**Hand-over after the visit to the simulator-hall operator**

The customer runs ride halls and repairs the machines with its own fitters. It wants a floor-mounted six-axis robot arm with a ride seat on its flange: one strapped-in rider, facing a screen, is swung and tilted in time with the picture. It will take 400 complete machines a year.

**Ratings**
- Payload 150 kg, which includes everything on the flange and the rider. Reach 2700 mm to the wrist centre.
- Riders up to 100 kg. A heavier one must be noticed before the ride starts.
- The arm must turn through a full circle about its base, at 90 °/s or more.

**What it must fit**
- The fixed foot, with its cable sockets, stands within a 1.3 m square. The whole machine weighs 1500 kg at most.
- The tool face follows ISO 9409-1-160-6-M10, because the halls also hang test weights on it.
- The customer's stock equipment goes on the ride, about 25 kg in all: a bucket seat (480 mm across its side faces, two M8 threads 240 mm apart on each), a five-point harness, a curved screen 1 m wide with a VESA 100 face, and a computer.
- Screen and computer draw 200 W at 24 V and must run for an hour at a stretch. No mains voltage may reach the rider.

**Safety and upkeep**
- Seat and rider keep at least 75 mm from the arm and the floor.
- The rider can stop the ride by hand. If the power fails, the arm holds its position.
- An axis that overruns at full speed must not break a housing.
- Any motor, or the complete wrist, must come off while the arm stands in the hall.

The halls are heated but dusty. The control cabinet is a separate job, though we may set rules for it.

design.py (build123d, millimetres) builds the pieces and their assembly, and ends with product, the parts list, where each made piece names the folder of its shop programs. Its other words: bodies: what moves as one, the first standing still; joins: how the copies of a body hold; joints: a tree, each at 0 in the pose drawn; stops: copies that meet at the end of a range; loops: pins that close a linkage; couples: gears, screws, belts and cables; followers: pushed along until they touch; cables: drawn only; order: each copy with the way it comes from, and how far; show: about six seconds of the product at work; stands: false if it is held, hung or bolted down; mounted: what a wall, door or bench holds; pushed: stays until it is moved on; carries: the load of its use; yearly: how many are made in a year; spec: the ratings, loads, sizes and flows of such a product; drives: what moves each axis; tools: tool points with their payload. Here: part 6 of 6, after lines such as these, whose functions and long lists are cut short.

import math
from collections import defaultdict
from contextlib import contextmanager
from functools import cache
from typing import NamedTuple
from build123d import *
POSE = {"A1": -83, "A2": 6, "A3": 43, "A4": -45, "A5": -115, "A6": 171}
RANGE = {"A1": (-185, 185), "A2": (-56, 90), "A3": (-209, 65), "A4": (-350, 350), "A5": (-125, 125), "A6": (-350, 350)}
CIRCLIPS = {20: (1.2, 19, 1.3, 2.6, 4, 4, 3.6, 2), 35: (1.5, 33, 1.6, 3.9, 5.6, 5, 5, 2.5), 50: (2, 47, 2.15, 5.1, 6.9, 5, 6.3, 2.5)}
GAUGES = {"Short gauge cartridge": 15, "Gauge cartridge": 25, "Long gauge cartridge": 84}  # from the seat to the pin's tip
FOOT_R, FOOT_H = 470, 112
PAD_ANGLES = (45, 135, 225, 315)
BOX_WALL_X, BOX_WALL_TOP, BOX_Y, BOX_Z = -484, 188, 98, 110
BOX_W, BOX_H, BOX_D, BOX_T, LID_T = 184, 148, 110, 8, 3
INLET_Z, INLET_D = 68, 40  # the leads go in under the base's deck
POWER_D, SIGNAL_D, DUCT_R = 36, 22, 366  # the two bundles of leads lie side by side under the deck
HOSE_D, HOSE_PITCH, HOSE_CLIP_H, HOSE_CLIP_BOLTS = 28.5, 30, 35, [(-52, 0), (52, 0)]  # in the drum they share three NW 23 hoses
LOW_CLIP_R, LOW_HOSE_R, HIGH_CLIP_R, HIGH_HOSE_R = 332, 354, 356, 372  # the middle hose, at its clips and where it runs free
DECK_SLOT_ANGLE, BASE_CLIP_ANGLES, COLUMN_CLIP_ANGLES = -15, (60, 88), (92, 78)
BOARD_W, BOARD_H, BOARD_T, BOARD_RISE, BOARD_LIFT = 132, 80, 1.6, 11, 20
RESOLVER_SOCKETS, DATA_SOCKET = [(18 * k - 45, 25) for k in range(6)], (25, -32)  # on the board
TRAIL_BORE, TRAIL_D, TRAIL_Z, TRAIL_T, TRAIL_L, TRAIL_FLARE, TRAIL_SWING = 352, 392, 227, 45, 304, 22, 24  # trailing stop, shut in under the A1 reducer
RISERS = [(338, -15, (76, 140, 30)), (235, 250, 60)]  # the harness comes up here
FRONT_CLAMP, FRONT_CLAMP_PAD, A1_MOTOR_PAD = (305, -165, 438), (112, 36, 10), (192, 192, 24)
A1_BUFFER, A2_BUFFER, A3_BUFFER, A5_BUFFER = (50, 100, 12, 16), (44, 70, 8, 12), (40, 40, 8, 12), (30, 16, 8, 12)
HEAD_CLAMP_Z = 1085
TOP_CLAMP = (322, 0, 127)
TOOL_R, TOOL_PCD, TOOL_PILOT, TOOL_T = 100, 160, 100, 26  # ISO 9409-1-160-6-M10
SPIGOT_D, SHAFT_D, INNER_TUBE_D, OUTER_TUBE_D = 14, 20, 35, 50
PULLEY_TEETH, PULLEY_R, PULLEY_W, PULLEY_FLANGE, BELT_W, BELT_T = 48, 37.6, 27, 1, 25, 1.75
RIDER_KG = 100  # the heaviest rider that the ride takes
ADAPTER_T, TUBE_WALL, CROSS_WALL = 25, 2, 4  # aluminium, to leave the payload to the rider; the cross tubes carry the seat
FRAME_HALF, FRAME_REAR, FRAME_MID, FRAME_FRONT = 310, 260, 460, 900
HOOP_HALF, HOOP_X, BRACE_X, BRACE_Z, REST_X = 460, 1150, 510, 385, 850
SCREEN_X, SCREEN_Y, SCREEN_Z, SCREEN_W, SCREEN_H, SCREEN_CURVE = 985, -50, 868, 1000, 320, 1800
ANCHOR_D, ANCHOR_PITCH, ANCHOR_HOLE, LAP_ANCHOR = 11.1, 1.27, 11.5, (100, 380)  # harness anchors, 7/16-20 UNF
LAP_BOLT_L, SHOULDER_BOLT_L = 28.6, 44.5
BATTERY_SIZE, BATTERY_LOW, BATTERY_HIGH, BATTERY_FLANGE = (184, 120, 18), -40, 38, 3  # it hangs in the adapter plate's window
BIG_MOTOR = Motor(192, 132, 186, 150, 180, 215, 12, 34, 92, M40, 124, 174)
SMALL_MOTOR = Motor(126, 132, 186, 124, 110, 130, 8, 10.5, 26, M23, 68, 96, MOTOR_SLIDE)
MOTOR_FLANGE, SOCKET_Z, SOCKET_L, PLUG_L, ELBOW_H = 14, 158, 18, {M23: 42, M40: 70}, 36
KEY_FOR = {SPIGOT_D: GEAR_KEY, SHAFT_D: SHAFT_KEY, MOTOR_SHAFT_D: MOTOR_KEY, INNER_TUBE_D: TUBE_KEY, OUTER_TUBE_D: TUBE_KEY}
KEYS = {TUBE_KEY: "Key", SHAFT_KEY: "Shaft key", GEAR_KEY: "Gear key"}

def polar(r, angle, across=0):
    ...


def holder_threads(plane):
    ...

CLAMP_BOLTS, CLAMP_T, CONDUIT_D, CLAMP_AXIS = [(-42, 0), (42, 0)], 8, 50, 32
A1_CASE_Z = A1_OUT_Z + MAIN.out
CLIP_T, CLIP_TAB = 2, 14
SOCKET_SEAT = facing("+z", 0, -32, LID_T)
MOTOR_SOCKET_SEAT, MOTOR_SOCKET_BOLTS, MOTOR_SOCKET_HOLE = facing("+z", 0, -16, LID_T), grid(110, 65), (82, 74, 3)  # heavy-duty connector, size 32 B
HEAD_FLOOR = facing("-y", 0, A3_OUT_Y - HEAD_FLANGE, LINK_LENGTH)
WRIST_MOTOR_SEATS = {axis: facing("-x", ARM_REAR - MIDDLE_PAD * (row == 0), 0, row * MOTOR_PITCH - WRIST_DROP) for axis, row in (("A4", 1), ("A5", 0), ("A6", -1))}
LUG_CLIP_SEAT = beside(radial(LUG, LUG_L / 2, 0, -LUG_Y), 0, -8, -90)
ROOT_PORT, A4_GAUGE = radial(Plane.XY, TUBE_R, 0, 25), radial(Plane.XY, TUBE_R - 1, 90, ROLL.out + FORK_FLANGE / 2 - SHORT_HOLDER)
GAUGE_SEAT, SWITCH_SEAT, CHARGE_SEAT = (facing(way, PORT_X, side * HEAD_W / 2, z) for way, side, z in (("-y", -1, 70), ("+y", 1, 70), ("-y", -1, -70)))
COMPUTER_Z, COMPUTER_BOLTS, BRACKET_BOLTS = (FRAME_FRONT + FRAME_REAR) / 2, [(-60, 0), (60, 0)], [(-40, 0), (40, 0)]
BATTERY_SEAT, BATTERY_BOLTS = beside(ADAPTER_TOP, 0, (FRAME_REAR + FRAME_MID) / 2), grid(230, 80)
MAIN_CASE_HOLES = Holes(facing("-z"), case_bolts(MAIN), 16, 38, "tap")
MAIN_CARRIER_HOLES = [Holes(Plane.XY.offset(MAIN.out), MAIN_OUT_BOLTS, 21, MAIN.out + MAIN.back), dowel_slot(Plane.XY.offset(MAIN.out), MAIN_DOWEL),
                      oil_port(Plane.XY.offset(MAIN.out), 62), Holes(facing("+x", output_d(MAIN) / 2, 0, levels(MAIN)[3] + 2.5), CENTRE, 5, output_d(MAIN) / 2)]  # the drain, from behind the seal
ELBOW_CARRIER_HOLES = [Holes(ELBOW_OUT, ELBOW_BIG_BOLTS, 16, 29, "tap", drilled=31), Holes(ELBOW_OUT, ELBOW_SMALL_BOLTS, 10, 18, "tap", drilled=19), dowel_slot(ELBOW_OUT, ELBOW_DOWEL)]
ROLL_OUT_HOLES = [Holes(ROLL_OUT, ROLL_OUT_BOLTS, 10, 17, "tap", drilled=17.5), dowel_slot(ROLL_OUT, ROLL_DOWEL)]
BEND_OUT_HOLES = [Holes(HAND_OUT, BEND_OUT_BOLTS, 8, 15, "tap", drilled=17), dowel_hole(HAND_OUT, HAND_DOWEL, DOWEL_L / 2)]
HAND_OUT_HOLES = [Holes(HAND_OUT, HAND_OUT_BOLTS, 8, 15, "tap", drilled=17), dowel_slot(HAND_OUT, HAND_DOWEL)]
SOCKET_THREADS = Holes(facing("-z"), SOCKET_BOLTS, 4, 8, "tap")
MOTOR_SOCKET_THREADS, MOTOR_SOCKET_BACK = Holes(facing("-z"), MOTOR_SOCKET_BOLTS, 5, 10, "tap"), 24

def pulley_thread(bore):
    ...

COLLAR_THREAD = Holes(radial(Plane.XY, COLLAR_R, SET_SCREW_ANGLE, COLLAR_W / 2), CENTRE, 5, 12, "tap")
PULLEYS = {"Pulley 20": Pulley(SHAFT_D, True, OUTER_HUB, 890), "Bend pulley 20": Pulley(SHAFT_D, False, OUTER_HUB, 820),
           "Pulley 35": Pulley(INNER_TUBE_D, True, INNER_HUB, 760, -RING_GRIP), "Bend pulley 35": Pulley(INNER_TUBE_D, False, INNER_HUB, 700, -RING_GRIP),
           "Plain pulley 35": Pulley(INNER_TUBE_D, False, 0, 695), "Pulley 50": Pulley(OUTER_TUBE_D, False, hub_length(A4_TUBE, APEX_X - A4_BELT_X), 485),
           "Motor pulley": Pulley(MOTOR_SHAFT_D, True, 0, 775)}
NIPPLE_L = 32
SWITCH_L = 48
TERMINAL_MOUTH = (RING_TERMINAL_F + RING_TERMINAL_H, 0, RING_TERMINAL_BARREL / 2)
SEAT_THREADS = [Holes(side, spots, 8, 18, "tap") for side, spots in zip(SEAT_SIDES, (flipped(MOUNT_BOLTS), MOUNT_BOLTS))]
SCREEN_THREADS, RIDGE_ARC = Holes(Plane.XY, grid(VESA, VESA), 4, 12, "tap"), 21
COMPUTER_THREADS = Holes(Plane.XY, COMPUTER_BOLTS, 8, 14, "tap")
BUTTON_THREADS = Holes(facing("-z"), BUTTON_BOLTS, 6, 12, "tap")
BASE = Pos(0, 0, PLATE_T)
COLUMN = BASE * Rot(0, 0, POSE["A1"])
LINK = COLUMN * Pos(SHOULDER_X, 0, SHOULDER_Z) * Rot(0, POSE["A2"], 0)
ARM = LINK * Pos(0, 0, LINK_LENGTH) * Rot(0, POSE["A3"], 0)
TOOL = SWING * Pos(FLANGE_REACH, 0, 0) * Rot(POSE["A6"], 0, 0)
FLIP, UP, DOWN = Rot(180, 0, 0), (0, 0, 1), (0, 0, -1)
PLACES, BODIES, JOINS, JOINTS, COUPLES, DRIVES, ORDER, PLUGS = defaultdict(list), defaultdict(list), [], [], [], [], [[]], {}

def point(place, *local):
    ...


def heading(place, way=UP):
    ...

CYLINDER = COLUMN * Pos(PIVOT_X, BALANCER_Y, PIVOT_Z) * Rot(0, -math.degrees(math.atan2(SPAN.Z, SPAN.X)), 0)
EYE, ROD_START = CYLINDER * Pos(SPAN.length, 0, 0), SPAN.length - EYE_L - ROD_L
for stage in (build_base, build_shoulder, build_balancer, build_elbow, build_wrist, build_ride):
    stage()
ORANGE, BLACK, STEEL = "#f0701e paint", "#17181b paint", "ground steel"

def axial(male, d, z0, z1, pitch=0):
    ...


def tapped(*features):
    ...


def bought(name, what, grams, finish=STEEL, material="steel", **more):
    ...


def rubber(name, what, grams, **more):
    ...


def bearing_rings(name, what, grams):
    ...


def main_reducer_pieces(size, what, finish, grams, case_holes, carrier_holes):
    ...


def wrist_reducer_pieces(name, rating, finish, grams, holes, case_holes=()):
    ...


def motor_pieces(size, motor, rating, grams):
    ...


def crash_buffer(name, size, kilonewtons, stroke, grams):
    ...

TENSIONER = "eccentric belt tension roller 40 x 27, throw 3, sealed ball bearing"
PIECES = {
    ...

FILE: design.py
    **main_reducer_pieces("Main", "two-stage cycloidal reducer 181:1, 7000 N m, 470 mm, with output seal and angular-contact main bearings", BLACK,
                          (38000, 38000, 6200, 1900, 1800, 350, 3300, 120), [MAIN_CASE_HOLES], MAIN_CARRIER_HOLES),
    **main_reducer_pieces("Elbow", "two-stage cycloidal reducer 181:1, 5000 N m, 370 mm, with output seal and angular-contact main bearings", ORANGE,
                          (17500, 22000, 4200, 1300, 1100, 1800, 2700, 100), [], ELBOW_CARRIER_HOLES),
    **wrist_reducer_pieces("A4", "1400 N m, hollow shaft", ORANGE, (13500, 15000, 1700, 460), ROLL_OUT_HOLES, [holder_threads(A4_GAUGE)]),
    **wrist_reducer_pieces("A5", "1100 N m", STEEL, (3400, 4900, 1100, 390), BEND_OUT_HOLES),
    **wrist_reducer_pieces("A6", "1100 N m", BLACK, (3400, 4900, 1600, 390), HAND_OUT_HOLES),
    **motor_pieces("Main", BIG_MOTOR, "5.4 kW 22 A, 60 A peak", (7800, 9600, 5800, 950)),
    **motor_pieces("Wrist", SMALL_MOTOR, "2.3 kW 8 A, 20 A peak", (3700, 2750, 3700, 950)),
    **bought("Power plug", "M40 power plug, 6 poles, 630 V 70 A, keyed", 380, "nickel", "zinc", threads=[axial(False, 40, 0, 12, 1.5)]),
    **bought("Resolver plug", "M23 signal plug, 12 poles, keyed", 90, "nickel", "zinc", threads=[axial(False, 23, 0, 12, 1)]),
    **bought("Power socket", "heavy-duty rectangular bulkhead connector, size 32 B, keyed, IP65, 690 V, modular: 10 x 70 A, 9 x 40 A, 12 x 10 A and leading earth", 750,
             "dark grey paint", "aluminium", threads=tapped(MOTOR_SOCKET_THREADS)),
    **bought("Signal socket", "circular flange socket, 40 mm, keying W, bayonet, 24 V supply and data, with flange seal", 220, "dark grey paint", "aluminium", threads=tapped(SOCKET_THREADS)),
    **rubber("Power grommet", "split cable grommet for a 40 mm hole, bundle 36", 5), **rubber("Signal grommet", "split cable grommet for a 40 mm hole, bundle 22", 13),
    **bought("Hose clip", "split clamp block for three NW 23 hoses, with steel screw sleeves", 55, "black plastic", "PA6"), **bought("Conduit clip", "rubber-lined P-clip DIN3016, 50 x 20", 48, BLACK),
    **bought("Hose nipple", "barbed nipple M16 x 1.5 taper, for 10 mm push-on oil hose", 35, "zinc steel", threads=[axial(True, 16, 0, -11, 1.5)]),
    **bought("Earth terminal", "crimp ring terminal M4, yellow, 4-6 mm2", 1.48, "tin", "copper, tinned"),
    **bought("Earth terminal sleeve", "crimp ring terminal M4, yellow, 4-6 mm2", 0.19, "yellow plastic", "pvc"), **rubber("Hole plug", "push-in sealing plug 7.5 x 10", 0.5),
    **bought("Steady bush", "sintered bronze bush 20 x 25 x 20", 23, "bronze", "bronze"),
    **bought("Set collar", "set collar 35 x 56 x 16, tapped M5", 185, "blackened steel", threads=tapped(COLLAR_THREAD)),
    **bearing_rings("Sleeve bearing", "ball bearing 6907-2RS, 35 x 55 x 10", 75), **bearing_rings("Rear bearing", "ball bearing 6910-2RS, 50 x 72 x 12", 130),
    **bearing_rings("Support bearing", "thin section bearing 6818, open, 90 x 115 x 13, radial, 19.5 kN", 280), **bearing_rings("Tail bearing", "ball bearing 6904-2RS, 20 x 37 x 9, 6.4 kN", 37),
    **bought("Small needle bearing", "drawn cup needle bearing HK2012, 20 x 26 x 12", 14), **bought("Large needle bearing", "drawn cup needle bearing HK3512, 35 x 42 x 12", 27),
    **bought("Thrust needle cage", "axial needle roller and cage assembly AXK2035, 20 x 35 x 2, 13 kN", 5, material="bearing steel"),
    **bought("Thrust washer", "hardened thrust washer AS2035, 20 x 35 x 1", 5, material="bearing steel"),
    **bought("Gear shim", "shim ring DIN988 35 x 45 x 0.5", 2.5), **bought("Buffer shim", "shim washer 8.4 x 30, 0.2 to 3 thick", 5, "zinc steel"),
    **{name: bought(name, f"parallel key DIN6885 A {size.w} x {size.h} x {size.length}, steel C45", round(size.w * size.h * size.length / 140, 1))[name] for size, name in KEYS.items()},
    **{name: bought(name, "shaft circlip DIN 471 {} x {}, groove {} x {}".format(d, *CIRCLIPS[d]), grams, "blackened steel", "spring steel", flexible=True)[name]
       for d, grams in ((20, 1.3), (35, 4), (50, 10)) for name in [f"Circlip {d}"]},
    **{name: bought(name, f"timing pulley 5MGT, 48 teeth, {BELT_W} mm belt, {'two' if wheel.flanged else 'no'} flanges, {'short' if wheel.hub else 'no'} hub, bored {wheel.bore} with keyway {KEY_FOR[wheel.bore].w}"
                    + ", nose counterbored 37 x 9" * (wheel.bore == INNER_TUBE_D), wheel.grams, "blackened steel", threads=tapped(pulley_thread(wheel.bore)))[name] for name, wheel in PULLEYS.items()},
    **bought("Tensioner eccentric", TENSIONER, 140, "zinc steel"), **bought("Tensioner roller", TENSIONER, 135), **bought("Tensioner spacer", "steel spacer 24 x 8.4 x 6.5", 20, "zinc steel"),
    **rubber("Sleeve seal", "rotary shaft seal 35 x 47 x 7, type A, nbr", 12), **rubber("Small seal ring", "rotary shaft seal G 20 x 26 x 4, nbr", 2),
    **rubber("Large seal ring", "rotary shaft seal G 35 x 42 x 4, nbr", 4), **bought("Pull dowel", "dowel pin with pulling thread ISO8735 10 x 36", 19),
    **bought("Crush sleeve", "steel spacer sleeve 12 x 8.4 x 40", 18, "zinc steel"), "Set screw": {"bought": "ISO4026 M5x8"},
    **rubber("Wrist belt", "timing belt 5MGT, round-tooth 5 mm, glass cords, 25 wide, endless, 650 long, 130 teeth, 700 N working pull", 65, flexible=True),
    **rubber("Motor belt", "timing belt 5MGT, round-tooth 5 mm, glass cords, 25 wide, endless, 540 long, 108 teeth, 700 N working pull", 54, flexible=True),
    **rubber("Pinion seal", "rotary shaft seal 45 x 62 x 8, type A, nbr", 24), **rubber("Root seal", "rotary shaft seal 50 x 72 x 8, type A, nbr", 37),
    **rubber("Bend seal", "rotary shaft seal 100 x 120 x 8, type A, nbr", 50),
    **rubber("Rod seal", "hydraulic rod seal, U-cup 40 x 50 x 7, 400 bar", 5), **rubber("Rod wiper", "snap-in rod wiper 40 x 48 x 4 / 7", 3),
    "O-ring": {"bought": "ORING 59.6x3.5"}, "Piston O-ring": {"bought": "ORING 39.4x3"},
    **rubber("Rod gaiter", "rod bellows 64 outside, cuffs 54 and 40, 20 folds, 75 to 400 long", 55), **bought("Gaiter clamp", "stepless ear clamp 45 x 7", 7, "stainless steel"),
    **bought("Collar clamp", "stepless ear clamp 60 x 7", 9, "stainless steel"),
    **rubber("Piston seal", "hydraulic piston seal ISO 7425-1, 63 x 47.5 x 6.3, PTFE slide ring on an NBR energiser, 400 bar", 14),
    **bought("Guide ring", "piston guide band 63 x 60 x 6.1, slit, PTFE and bronze", 5, "bronze", "PTFE", flexible=True),
    **crash_buffer("A1", A1_BUFFER, 90, 72, 400), **crash_buffer("A2", A2_BUFFER, 140, 34, 330), **crash_buffer("A3", A3_BUFFER, 50, 25, 120), **crash_buffer("Stop", A5_BUFFER, 50, 10, 45),
    **bought("Pivot bush", "wrapped flanged bush 40 x 44 x 40, flange 53 x 2, PTFE lined", 90, "bronze", "bronze"),
    **bearing_rings("Eye bearing", "full-complement cylindrical roller bearing NNF 5008, 40 x 68 x 38, sealed and greased, 80 kN, 116 kN static", 540),
    **bought("Accumulator", "hydraulic diaphragm accumulator 1 l, 350 bar, nitrogen at 120 bar, M18 x 1.5 with face seal", 4200, BLACK, threads=[axial(True, 18, 0, -12, 1.5)]),
    **bought("Relief valve", "hydraulic safety valve, set and sealed at 320 bar, M16 x 1.5 with face seal", 80, "zinc steel", threads=[axial(True, 16, 0, -10, 1.5)]),
    **bought("Pressure switch", "piston pressure switch, 400 bar, opens below 125 bar, 24 V, M12 x 1.5 with face seal, with keyed plug", 95, "zinc steel", threads=[axial(True, 12, 0, -12, 1.5)]),
    **bought("Pressure gauge", "pressure gauge 50 mm, 0 to 400 bar, back entry M12 x 1.5 with face seal", 130, "stainless steel", threads=[axial(True, 12, 0, -12, 1.5)]),
    **bought("Charging coupling", "hydraulic charging coupling with check valve and cap, 630 bar, M16 x 1.5 with face seal", 80, "zinc steel", threads=[axial(True, 16, 0, -12, 1.5)]),
    **bought("Oil plug", "taper pipe plug DIN906 M16x1.5, steel, hexagon socket 8, with sealant", 13, "zinc steel", threads=[axial(True, 16, 1, -9, 1.5)]),
    **{name: bought(name, f"mastering gauge cartridge M8, sprung pin {tip}, with cap", 26 + tip // 5, "zinc steel", threads=[axial(True, 8, 0, -7)])[name] for name, tip in GAUGES.items()},
    **bought("Conduit clamp", "conduit holder NW 48", 50, "black plastic", "PA6"),
    **bought("Lap anchor bolt", "harness anchor bolt 7/16-20 UNF x 1 1/8, grade 8", 33, "zinc steel", threads=[axial(True, ANCHOR_D, 0, -LAP_BOLT_L, ANCHOR_PITCH)]),
    **bought("Shoulder anchor bolt", "harness anchor bolt 7/16-20 UNF x 1 3/4, grade 8", 45, "zinc steel", threads=[axial(True, ANCHOR_D, -16, -SHOULDER_BOLT_L, ANCHOR_PITCH)]),
    **bought("Anchor nut", "nylon-insert lock nut 7/16-20 UNF", 11, "zinc steel", threads=[axial(False, ANCHOR_D, 0, 11.5, ANCHOR_PITCH)]),
    **bought("Anchor washer", "plain washer 12 x 24 x 2", 5, "zinc steel"), **bought("Wide washer", "wide washer 8.4 x 24 x 2", 6, "zinc steel"),
    **bought("Long crush sleeve", "steel spacer sleeve 12 x 8.4 x 54", 24, "zinc steel"),
    **bought("VESA sleeve", "steel spacer sleeve 8 x 4.3 x 10", 3, "zinc steel"), **bought("VESA washer", "wide washer 4.3 x 12 x 1", 0.8, "zinc steel"),
    **bought("Battery", "LiFePO4 battery pack 24 V 10 Ah, flanged case, with protection board, thermistor, 15 A fuse, switch and charging socket", 2600, BLACK, "aluminium"),
    **bought("Stop button", "radio emergency stop, 40 mm mushroom, two channels, PL d, with its own cell; a lost link stops too", 250, "yellow plastic", "ABS", threads=tapped(BUTTON_THREADS)),
    **bought("Angled power plug", "M23 power plug, angled, 6 poles, 630 V 30 A, keyed", 140, "nickel", "zinc", threads=[axial(False, 23, 0, 12, 1)]),
    **bought("Angled resolver plug", "M23 signal plug, angled, 12 poles, keyed", 120, "nickel", "zinc", threads=[axial(False, 23, 0, 12, 1)]),
    **bought("Bucket seat", "racing bucket seat, padded shell, side mounted M8", 11000, "#26262b plastic", "glass-fibre plastic", threads=tapped(*SEAT_THREADS)),
    **bought("Seat harness", "five-point harness with rotary buckle and steel anchor plates", 1600, "black fabric", "fabric"),
    **bought("Monitor", "curved ultrawide monitor, 1800R, VESA 100, 24 V 80 W", 7500, "#2e2f36 plastic", "ABS", threads=tapped(SCREEN_THREADS)),
    **bought("Computer", "small form factor computer, 24 V 120 W, with wireless network", 4500, BLACK, threads=tapped(COMPUTER_THREADS)),
    "Dowel": {"bought": "ISO2338 10x20"}, **bought("Stop pin", "hardened dowel pin ISO8734 20 x 50", 122), "Lock nut": {"bought": "ISO7040 M8"}, "Washer": {"bought": "ISO7089 M8"},
    "Flange washer": {"bought": "ISO7089 M10"}, "Foot bolt": {"bought": "ISO4017 M24x80"}, "Foot washer": {"bought": "ISO7089 M24"}, "Locating pin": {"bought": "ISO2338 16x45"},
    **{name: {"bought": "ISO4762 " + name[6:], "finish": ORANGE if name[6:] in ("M16x55", "M10x45", "M10x170", "M8x30", "M6x20") else "blackened steel"}
       for name in PLACES if name.startswith("Screw ")},
}

FRAMES = {"base": BASE, "column": COLUMN, "cylinder": CYLINDER, "link arm": LINK, "arm": ARM, "flange": TOOL}
# The three hoses in the drum lie side by side, clipped twice to the base and twice under the column. Their bend has a radius of 94 mm, 3.3 diameters;
# it rolls half as far as A1 turns, and leans outward on the drum
LOOP_LOW, LOOP_HIGH, LOOP_EXIT = FOOT_H + HOSE_CLIP_H / 2, A1_CASE_Z - HOSE_CLIP_H / 2, 104
IN_HOSE = {"main power": (-5.3, 0), "wrist power": (6, 1.5), "main resolver": (-0.7, 7.9), "wrist resolver": (3.9, -6.9), "switch": (-1.4, -8.6)}
LOOP_BEND = LOOP_EXIT + (RANGE["A1"][1] + POSE["A1"]) // 2
CONDUIT_START, CONDUIT_END = (318, -105, 466), (190, 128, 150)
SOCKET_X, SOCKET_HEIGHT, BOARD_X = BOX_WALL_X - BOX_D + 21, BOX_Z + SOCKET_SEAT.origin.Y, BOX_WALL_X - BOARD_LIFT - BOARD_T
AHEAD, BACK = (1, 0, 0), (-1, 0, 0)


def via(body, at, way):
    return [body, point(FRAMES[body], *at), heading(FRAMES[body], tuple(Vector(way).normalized()))]


def round_a1(body, r, angle, z, sense):
    return via(body, (*polar(r, angle), z), (*polar(0, angle, sense), 0))


def on_board(x, y, way):
    return via("base", (BOARD_X, BOX_Y - x, BOX_Z + BOARD_RISE + y), way)


def cable(d, *points):
    return {"d": d, "finish": "black rubber", "through": list(points)}


def bundled(route, u, v):
    """A lead that lies beside the middle of a bundle or hose all along its route."""
    lead, last = [], Vector(route[0][2])
    side = last.cross(Vector(UP)).normalized()
    for body, at, way in route:
        now = Vector(way)
        side -= (last + now) * (side.dot(now) / (1 + last.dot(now)))
        lead.append([body, [round(c, 2) for c in Vector(at) + side * u + side.cross(now) * v], way])
        last = now
    return lead


def rolling_loop(hose):
    """The middle of one of the three hoses, from the base's clips round the bend to the column's."""
    out, upper = (hose - 1) * HOSE_PITCH, LOOP_BEND - POSE["A1"] - COLUMN_CLIP_ANGLES[0]
    low, high, (first, second) = LOW_HOSE_R + out, HIGH_HOSE_R + out, BASE_CLIP_ANGLES
    return [*[round_a1("base", LOW_CLIP_R + out, angle, LOOP_LOW, 1) for angle in (first - 5, second)], round_a1("base", low, LOOP_BEND, LOOP_LOW, 1),
            via("base", (*polar((low + high) / 2 - 8, LOOP_BEND, (LOOP_HIGH - LOOP_LOW) / 2), (LOOP_HIGH + LOOP_LOW) / 2), UP),
            *[round_a1("column", high, COLUMN_CLIP_ANGLES[0] + upper * k / 4, LOOP_HIGH, -1) for k in range(4, 0, -1)],
            *[round_a1("column", HIGH_CLIP_R + out, angle, LOOP_HIGH, -1) for angle in (COLUMN_CLIP_ANGLES[0], COLUMN_CLIP_ANGLES[1] - 5)]]


def under_deck(y, out):
    """From a connector box under the deck, and up through its slot."""
    r = DUCT_R + out
    return [*[via("base", (BOX_WALL_X + x, y, INLET_Z), AHEAD) for x in (-14, 66)],
            *[round_a1("base", r, angle, INLET_Z, 1) for angle in (*[182] * (y > 0), 215, 250, 290, DECK_SLOT_ANGLE - 15)], round_a1("base", r, DECK_SLOT_ANGLE + 18, LOOP_LOW + 19, 1)]


def onto_deck(out, x):
    return [round_a1("column", DUCT_R + out - 8, 32, LOOP_HIGH - 19, -1), via("column", (x, -8, 400), (-0.1, -1, 1))]


CONDUIT = [via("column", CONDUIT_START, (-0.25, -1, 0.2)), via("column", (*FRONT_CLAMP[:2], FRONT_CLAMP[2] + CLAMP_AXIS), (0, -1, 0)), via("column", (345, -335, 640), (0.2, 0, 1)),
           via("link arm", (30, -325, 70), UP), via("link arm", (0, -310, 600), UP), via("link arm", (0, HEAD_FLOOR.origin.Y - CLAMP_AXIS, HEAD_CLAMP_Z - 40), UP),
           via("link arm", (0, HEAD_FLOOR.origin.Y - CLAMP_AXIS, HEAD_CLAMP_Z + 10), UP), via("link arm", (120, -385, 1265), (1, -0.3, 0.2)),
           via("arm", LUG_CLIP_SEAT.from_local_coords((CONDUIT_D / 2 + CLIP_TAB, 0, CONDUIT_D / 2 + CLIP_T + 0.5)), (0, 1, 0)),
           via("arm", (*TOP_CLAMP[:2], TOP_CLAMP[2] + CLAMP_AXIS), (0, 1, 0)), via("arm", CONDUIT_END, (-1, 0.2, 0))]


def earth_lead(start):
    terminal = PLACES["Earth terminal"][0]
    return cable(3.5, start, [start[0], point(terminal, *TERMINAL_MOUTH), heading(terminal, BACK)])


def plug_end(name, k, body):
    plug, length = PLUGS[name][k]
    return [body, point(plug, 0, 0, length), heading(plug, DOWN)] if name < "A4" else [body, point(plug, 0, -length, ELBOW_H), heading(plug, (0, 1, 0))]


SIGNAL_DROP = via("base", (BOX_WALL_X - 62, BOX_Y, 100), (0.2, 0, -1))


def switch_lead():
    """From the signal socket, in the middle of the resolver leads, to the counterbalance's pressure switch."""
    out = -POWER_D / 2
    return cable(3.5, via("base", (SOCKET_X, BOX_Y, SOCKET_HEIGHT - 10), AHEAD), *under_deck(BOX_Y, out), *bundled(rolling_loop(0), *IN_HOSE["switch"]), *onto_deck(out, 320),
                 *[via("column", *stop) for stop in (((255, -52, 456), (-1, -0.5, 0)), ((120, -150, 462), (-1, -0.3, 0.1)), ((-85, -140, 560), (-0.3, 0, 1)), ((-100, -135, 740), UP))],
                 via("cylinder", SWITCH_SEAT.from_local_coords((0, 0, SWITCH_L)), (0, -1, 0)))


def motor_lead(row, k):
    """The power lead (k = 0) or the resolver lead (k = 1) of one motor, unbroken from the base to its plug."""
    name, aside, d, (y, out) = f"A{row + 1}", 9 - 18 * k, 7 if k else 12 if row < 3 else 10, (BOX_Y, -POWER_D / 2) if k else (-BOX_Y, SIGNAL_D / 2)
    place = polar(7.4 if k else 12.2, 60 * row)
    if k:
        lead = [on_board(*RESOLVER_SOCKETS[row], BACK), *bundled([SIGNAL_DROP, *under_deck(y, out)], *place)]
    else:
        lead = bundled([via("base", (SOCKET_X, y, BOX_Z + MOTOR_SOCKET_SEAT.origin.Y), AHEAD)], *polar(22, 60 * row)) + bundled(under_deck(y, out), *place)
    lead += bundled(rolling_loop(row % 3), *IN_HOSE[f"{'main' if row < 3 else 'wrist'} {'resolver' if k else 'power'}"])
    lead += bundled(onto_deck(out, 336 + 1.8 * aside), *place) * (name != "A2")
    if name == "A1":
        lead += [via("column", *stop) for stop in (((255, -70 - aside, 462), (-1, -0.5, 0)), ((120, -185 - 2 * aside, 490), (-1, -0.6, 0.7)), ((26 + 2 * aside, -204 - 1.5 * aside, 574), (-0.3, 0.8, 0.6)))]
    elif name == "A2":
        lead.append(via("column", (RISERS[1][0] + aside, RISERS[1][1], 410), UP))
    else:
        onward = {"A3": [((-120, 150 + aside, 150), (-1, 0.8, -0.5)), ((-205 - 2 * aside, 235, 76), (0, 0.5, -1))], "A4": [((-240, 108, 95 - 2 * aside), (-1, 0, -0.1))],
                  "A5": [((-190, 118 + aside, 40), (-0.6, 0, -1))], "A6": [((-160, 118 + aside, 10), (-0.2, 0, -1)), ((-240, 110, -180 - 2 * aside), (-1, 0, -0.6))]}[name]
        lead += [*bundled([*CONDUIT, via("arm", (-40, 120, 140), BACK)], *polar(13.5, 90 * row + 45 * k)), *[via("arm", *stop) for stop in onward]]
    return cable(d, *lead, plug_end(name, k, "column" if row < 2 else "arm"))


# Supply of the robot, all from the cabinet, which is left out:
#   560 V link, six servo amplifiers -> power socket -> six power leads, each with its earth core
#     A1 to A3: 22 A steady, 60 A for 2 s; 70 A contacts and M40 plugs; 4 mm2, which such a peak warms by 3 K
#     A4 to A6: 8 A steady, 20 A for 2 s; 40 A contacts and 30 A M23 plugs; 1.5 mm2
#   24 V 7 A brake output -> power socket -> one pair in each power lead -> seven spring-applied brakes, 1 A each, two of them in the A2 motor
#   24 V 0.3 A -> signal socket -> resolver board, which makes 12, 5 and 3.3 V, excites six resolvers from the 12 V (0.6 W in the amplifier), samples all twelve windings at once with 16 bits,
#   reads six temperature sensors through the same leads, and answers the cabinet over RS-422
#   Earth -> power socket -> terminal in the power box, and every motor's case
#   Stop buttons, guard and area lasers are two-channel inputs of the cabinet: they drop the drive contactors and the brake output; the rider's button reaches them by radio
#   Motor currents -> the cabinet's load check: before each ride it weighs the rider in a slow swing both ways, with the empty ride as tare, and keeps the ride from starting
#   if the rider is over RIDER_KG or if any attitude would ask more than a wrist drive's rated torque
#   24 V input of the cabinet -> signal socket -> switch lead -> the counterbalance's pressure switch, which stops the robot when it opens
# Supply of the ride: no lead crosses the wrist, and no mains reaches the rider's frame
#   24 V 8.5 A from the battery on the frame, for 1.2 hours -> its switch and fuse -> battery lead (1.5 mm2) -> computer -> monitor lead -> monitor; the data go by radio
CABLES = [
    cable(CONDUIT_D - 2, *CONDUIT), *[motor_lead(row, k) for k in (0, 1) for row in range(6)],
    cable(7, via("base", (SOCKET_X, BOX_Y - 15, SOCKET_HEIGHT + 5), AHEAD), on_board(*DATA_SOCKET, AHEAD)),
    earth_lead(via("base", (SOCKET_X, -BOX_Y + 34, SOCKET_HEIGHT + 15), AHEAD)),
    *[cable(HOSE_D - 0.5, *rolling_loop(hose)) for hose in range(3)], switch_lead(),  # corrugated protective hoses
    cable(16, *[["base", point(nipple, 0, 0, NIPPLE_L), heading(nipple, way)] for nipple, way in zip(PLACES["Hose nipple"], (UP, DOWN))]),  # A1 drain hose
    cable(8, via("flange", (ADAPTER_T + BATTERY_LOW - 4, 60, BATTERY_SEAT.origin.Y + 30), BACK), via("flange", (-70, 60, COMPUTER_Z - 100), UP)),  # battery lead
    {**cable(3, *[via("flange", (x, SCREEN_Y + 90, z), way) for x, z, way in (  # safety wire from the monitor's lock slot round the top tube
        (SCREEN_X + 100, SCREEN_Z - 7, UP), (HOOP_X, FRAME_FRONT + 30, AHEAD), (HOOP_X + 30, FRAME_FRONT, DOWN), (HOOP_X, FRAME_FRONT - 30, BACK), (SCREEN_X + 103, SCREEN_Z + 12, BACK))]), "finish": "steel"},
    cable(8, via("flange", (-50, 270, COMPUTER_Z + 100), UP), via("flange", (35, 274, 850), (1, 0, 0.2)), via("flange", (600, 345, 868), (1, 0.1, 0)),  # monitor lead
          via("flange", (SCREEN_X - SCREEN_H / 2, 300, 790), AHEAD)),
]

product = {
    "name": "Six-axis industrial robot, 150 kg, 2700 mm, with ride frame",
    "yearly": 400,
    "pieces": PIECES,
    "bodies": dict(BODIES),
    "joins": JOINS,  # O-rings, rod seal, wiper, gaiter, grommets and hole plugs are stretched on or pushed in by hand: "press"
    "joints": JOINTS,
    "loops": [{"between": ["rod", "link arm"], "at": point(EYE), "axis": heading(EYE, (0, 1, 0))}],
    "couples": COUPLES,
    "followers": [{"joint": "trailing stop", "between": ["Trailing stop-1", "Stop finger-1"], "pushed": True}],
    "stops": [{"joint": "trailing stop", "at": side * TRAIL_SWING, "between": ["Trailing stop-1", f"A1 buffer-{k}"]} for k, side in ((1, 1), (2, -1))],
    "drives": sorted(DRIVES, key=lambda drive: drive["joint"]),
    "tools": [{"on": "Tool flange-1", "at": point(TOOL), "payload_kg": 150}],  # the ride and its rider together
    "carries": [{"on": ["Bucket seat-1"], "newtons": round(9.81 * RIDER_KG)}],  # the rider's limit, which is part of that payload
    "cables": CABLES,
    "order": ORDER[0],
    "show": [{"move": {"A2": -16, "A3": -33, "A4": 45, "A5": 30, "A6": 9}, "seconds": 1.5},
             {"move": {"A1": 70, "A2": 20, "A3": -80, "A4": 85, "A5": 65, "A6": 50}, "seconds": 1.5},
             {"move": {"A1": -45, "A2": -55, "A3": -15, "A4": 10, "A5": 45, "A6": -40}, "seconds": 2},
             {"move": {name: 0 for name in POSE}, "seconds": 1.5}],
    "stands": False,
    "mounted": [f"Floor plate-{k + 1}" for k in range(len(PAD_ANGLES))],  # each on three M24 resin anchors, which belong to the floor and aren't drawn
    "spec": {"mates": [["Tool flange-1", f"PCD {TOOL_PCD}"]], "grams": 1247000 + 45000 + 47000},
}
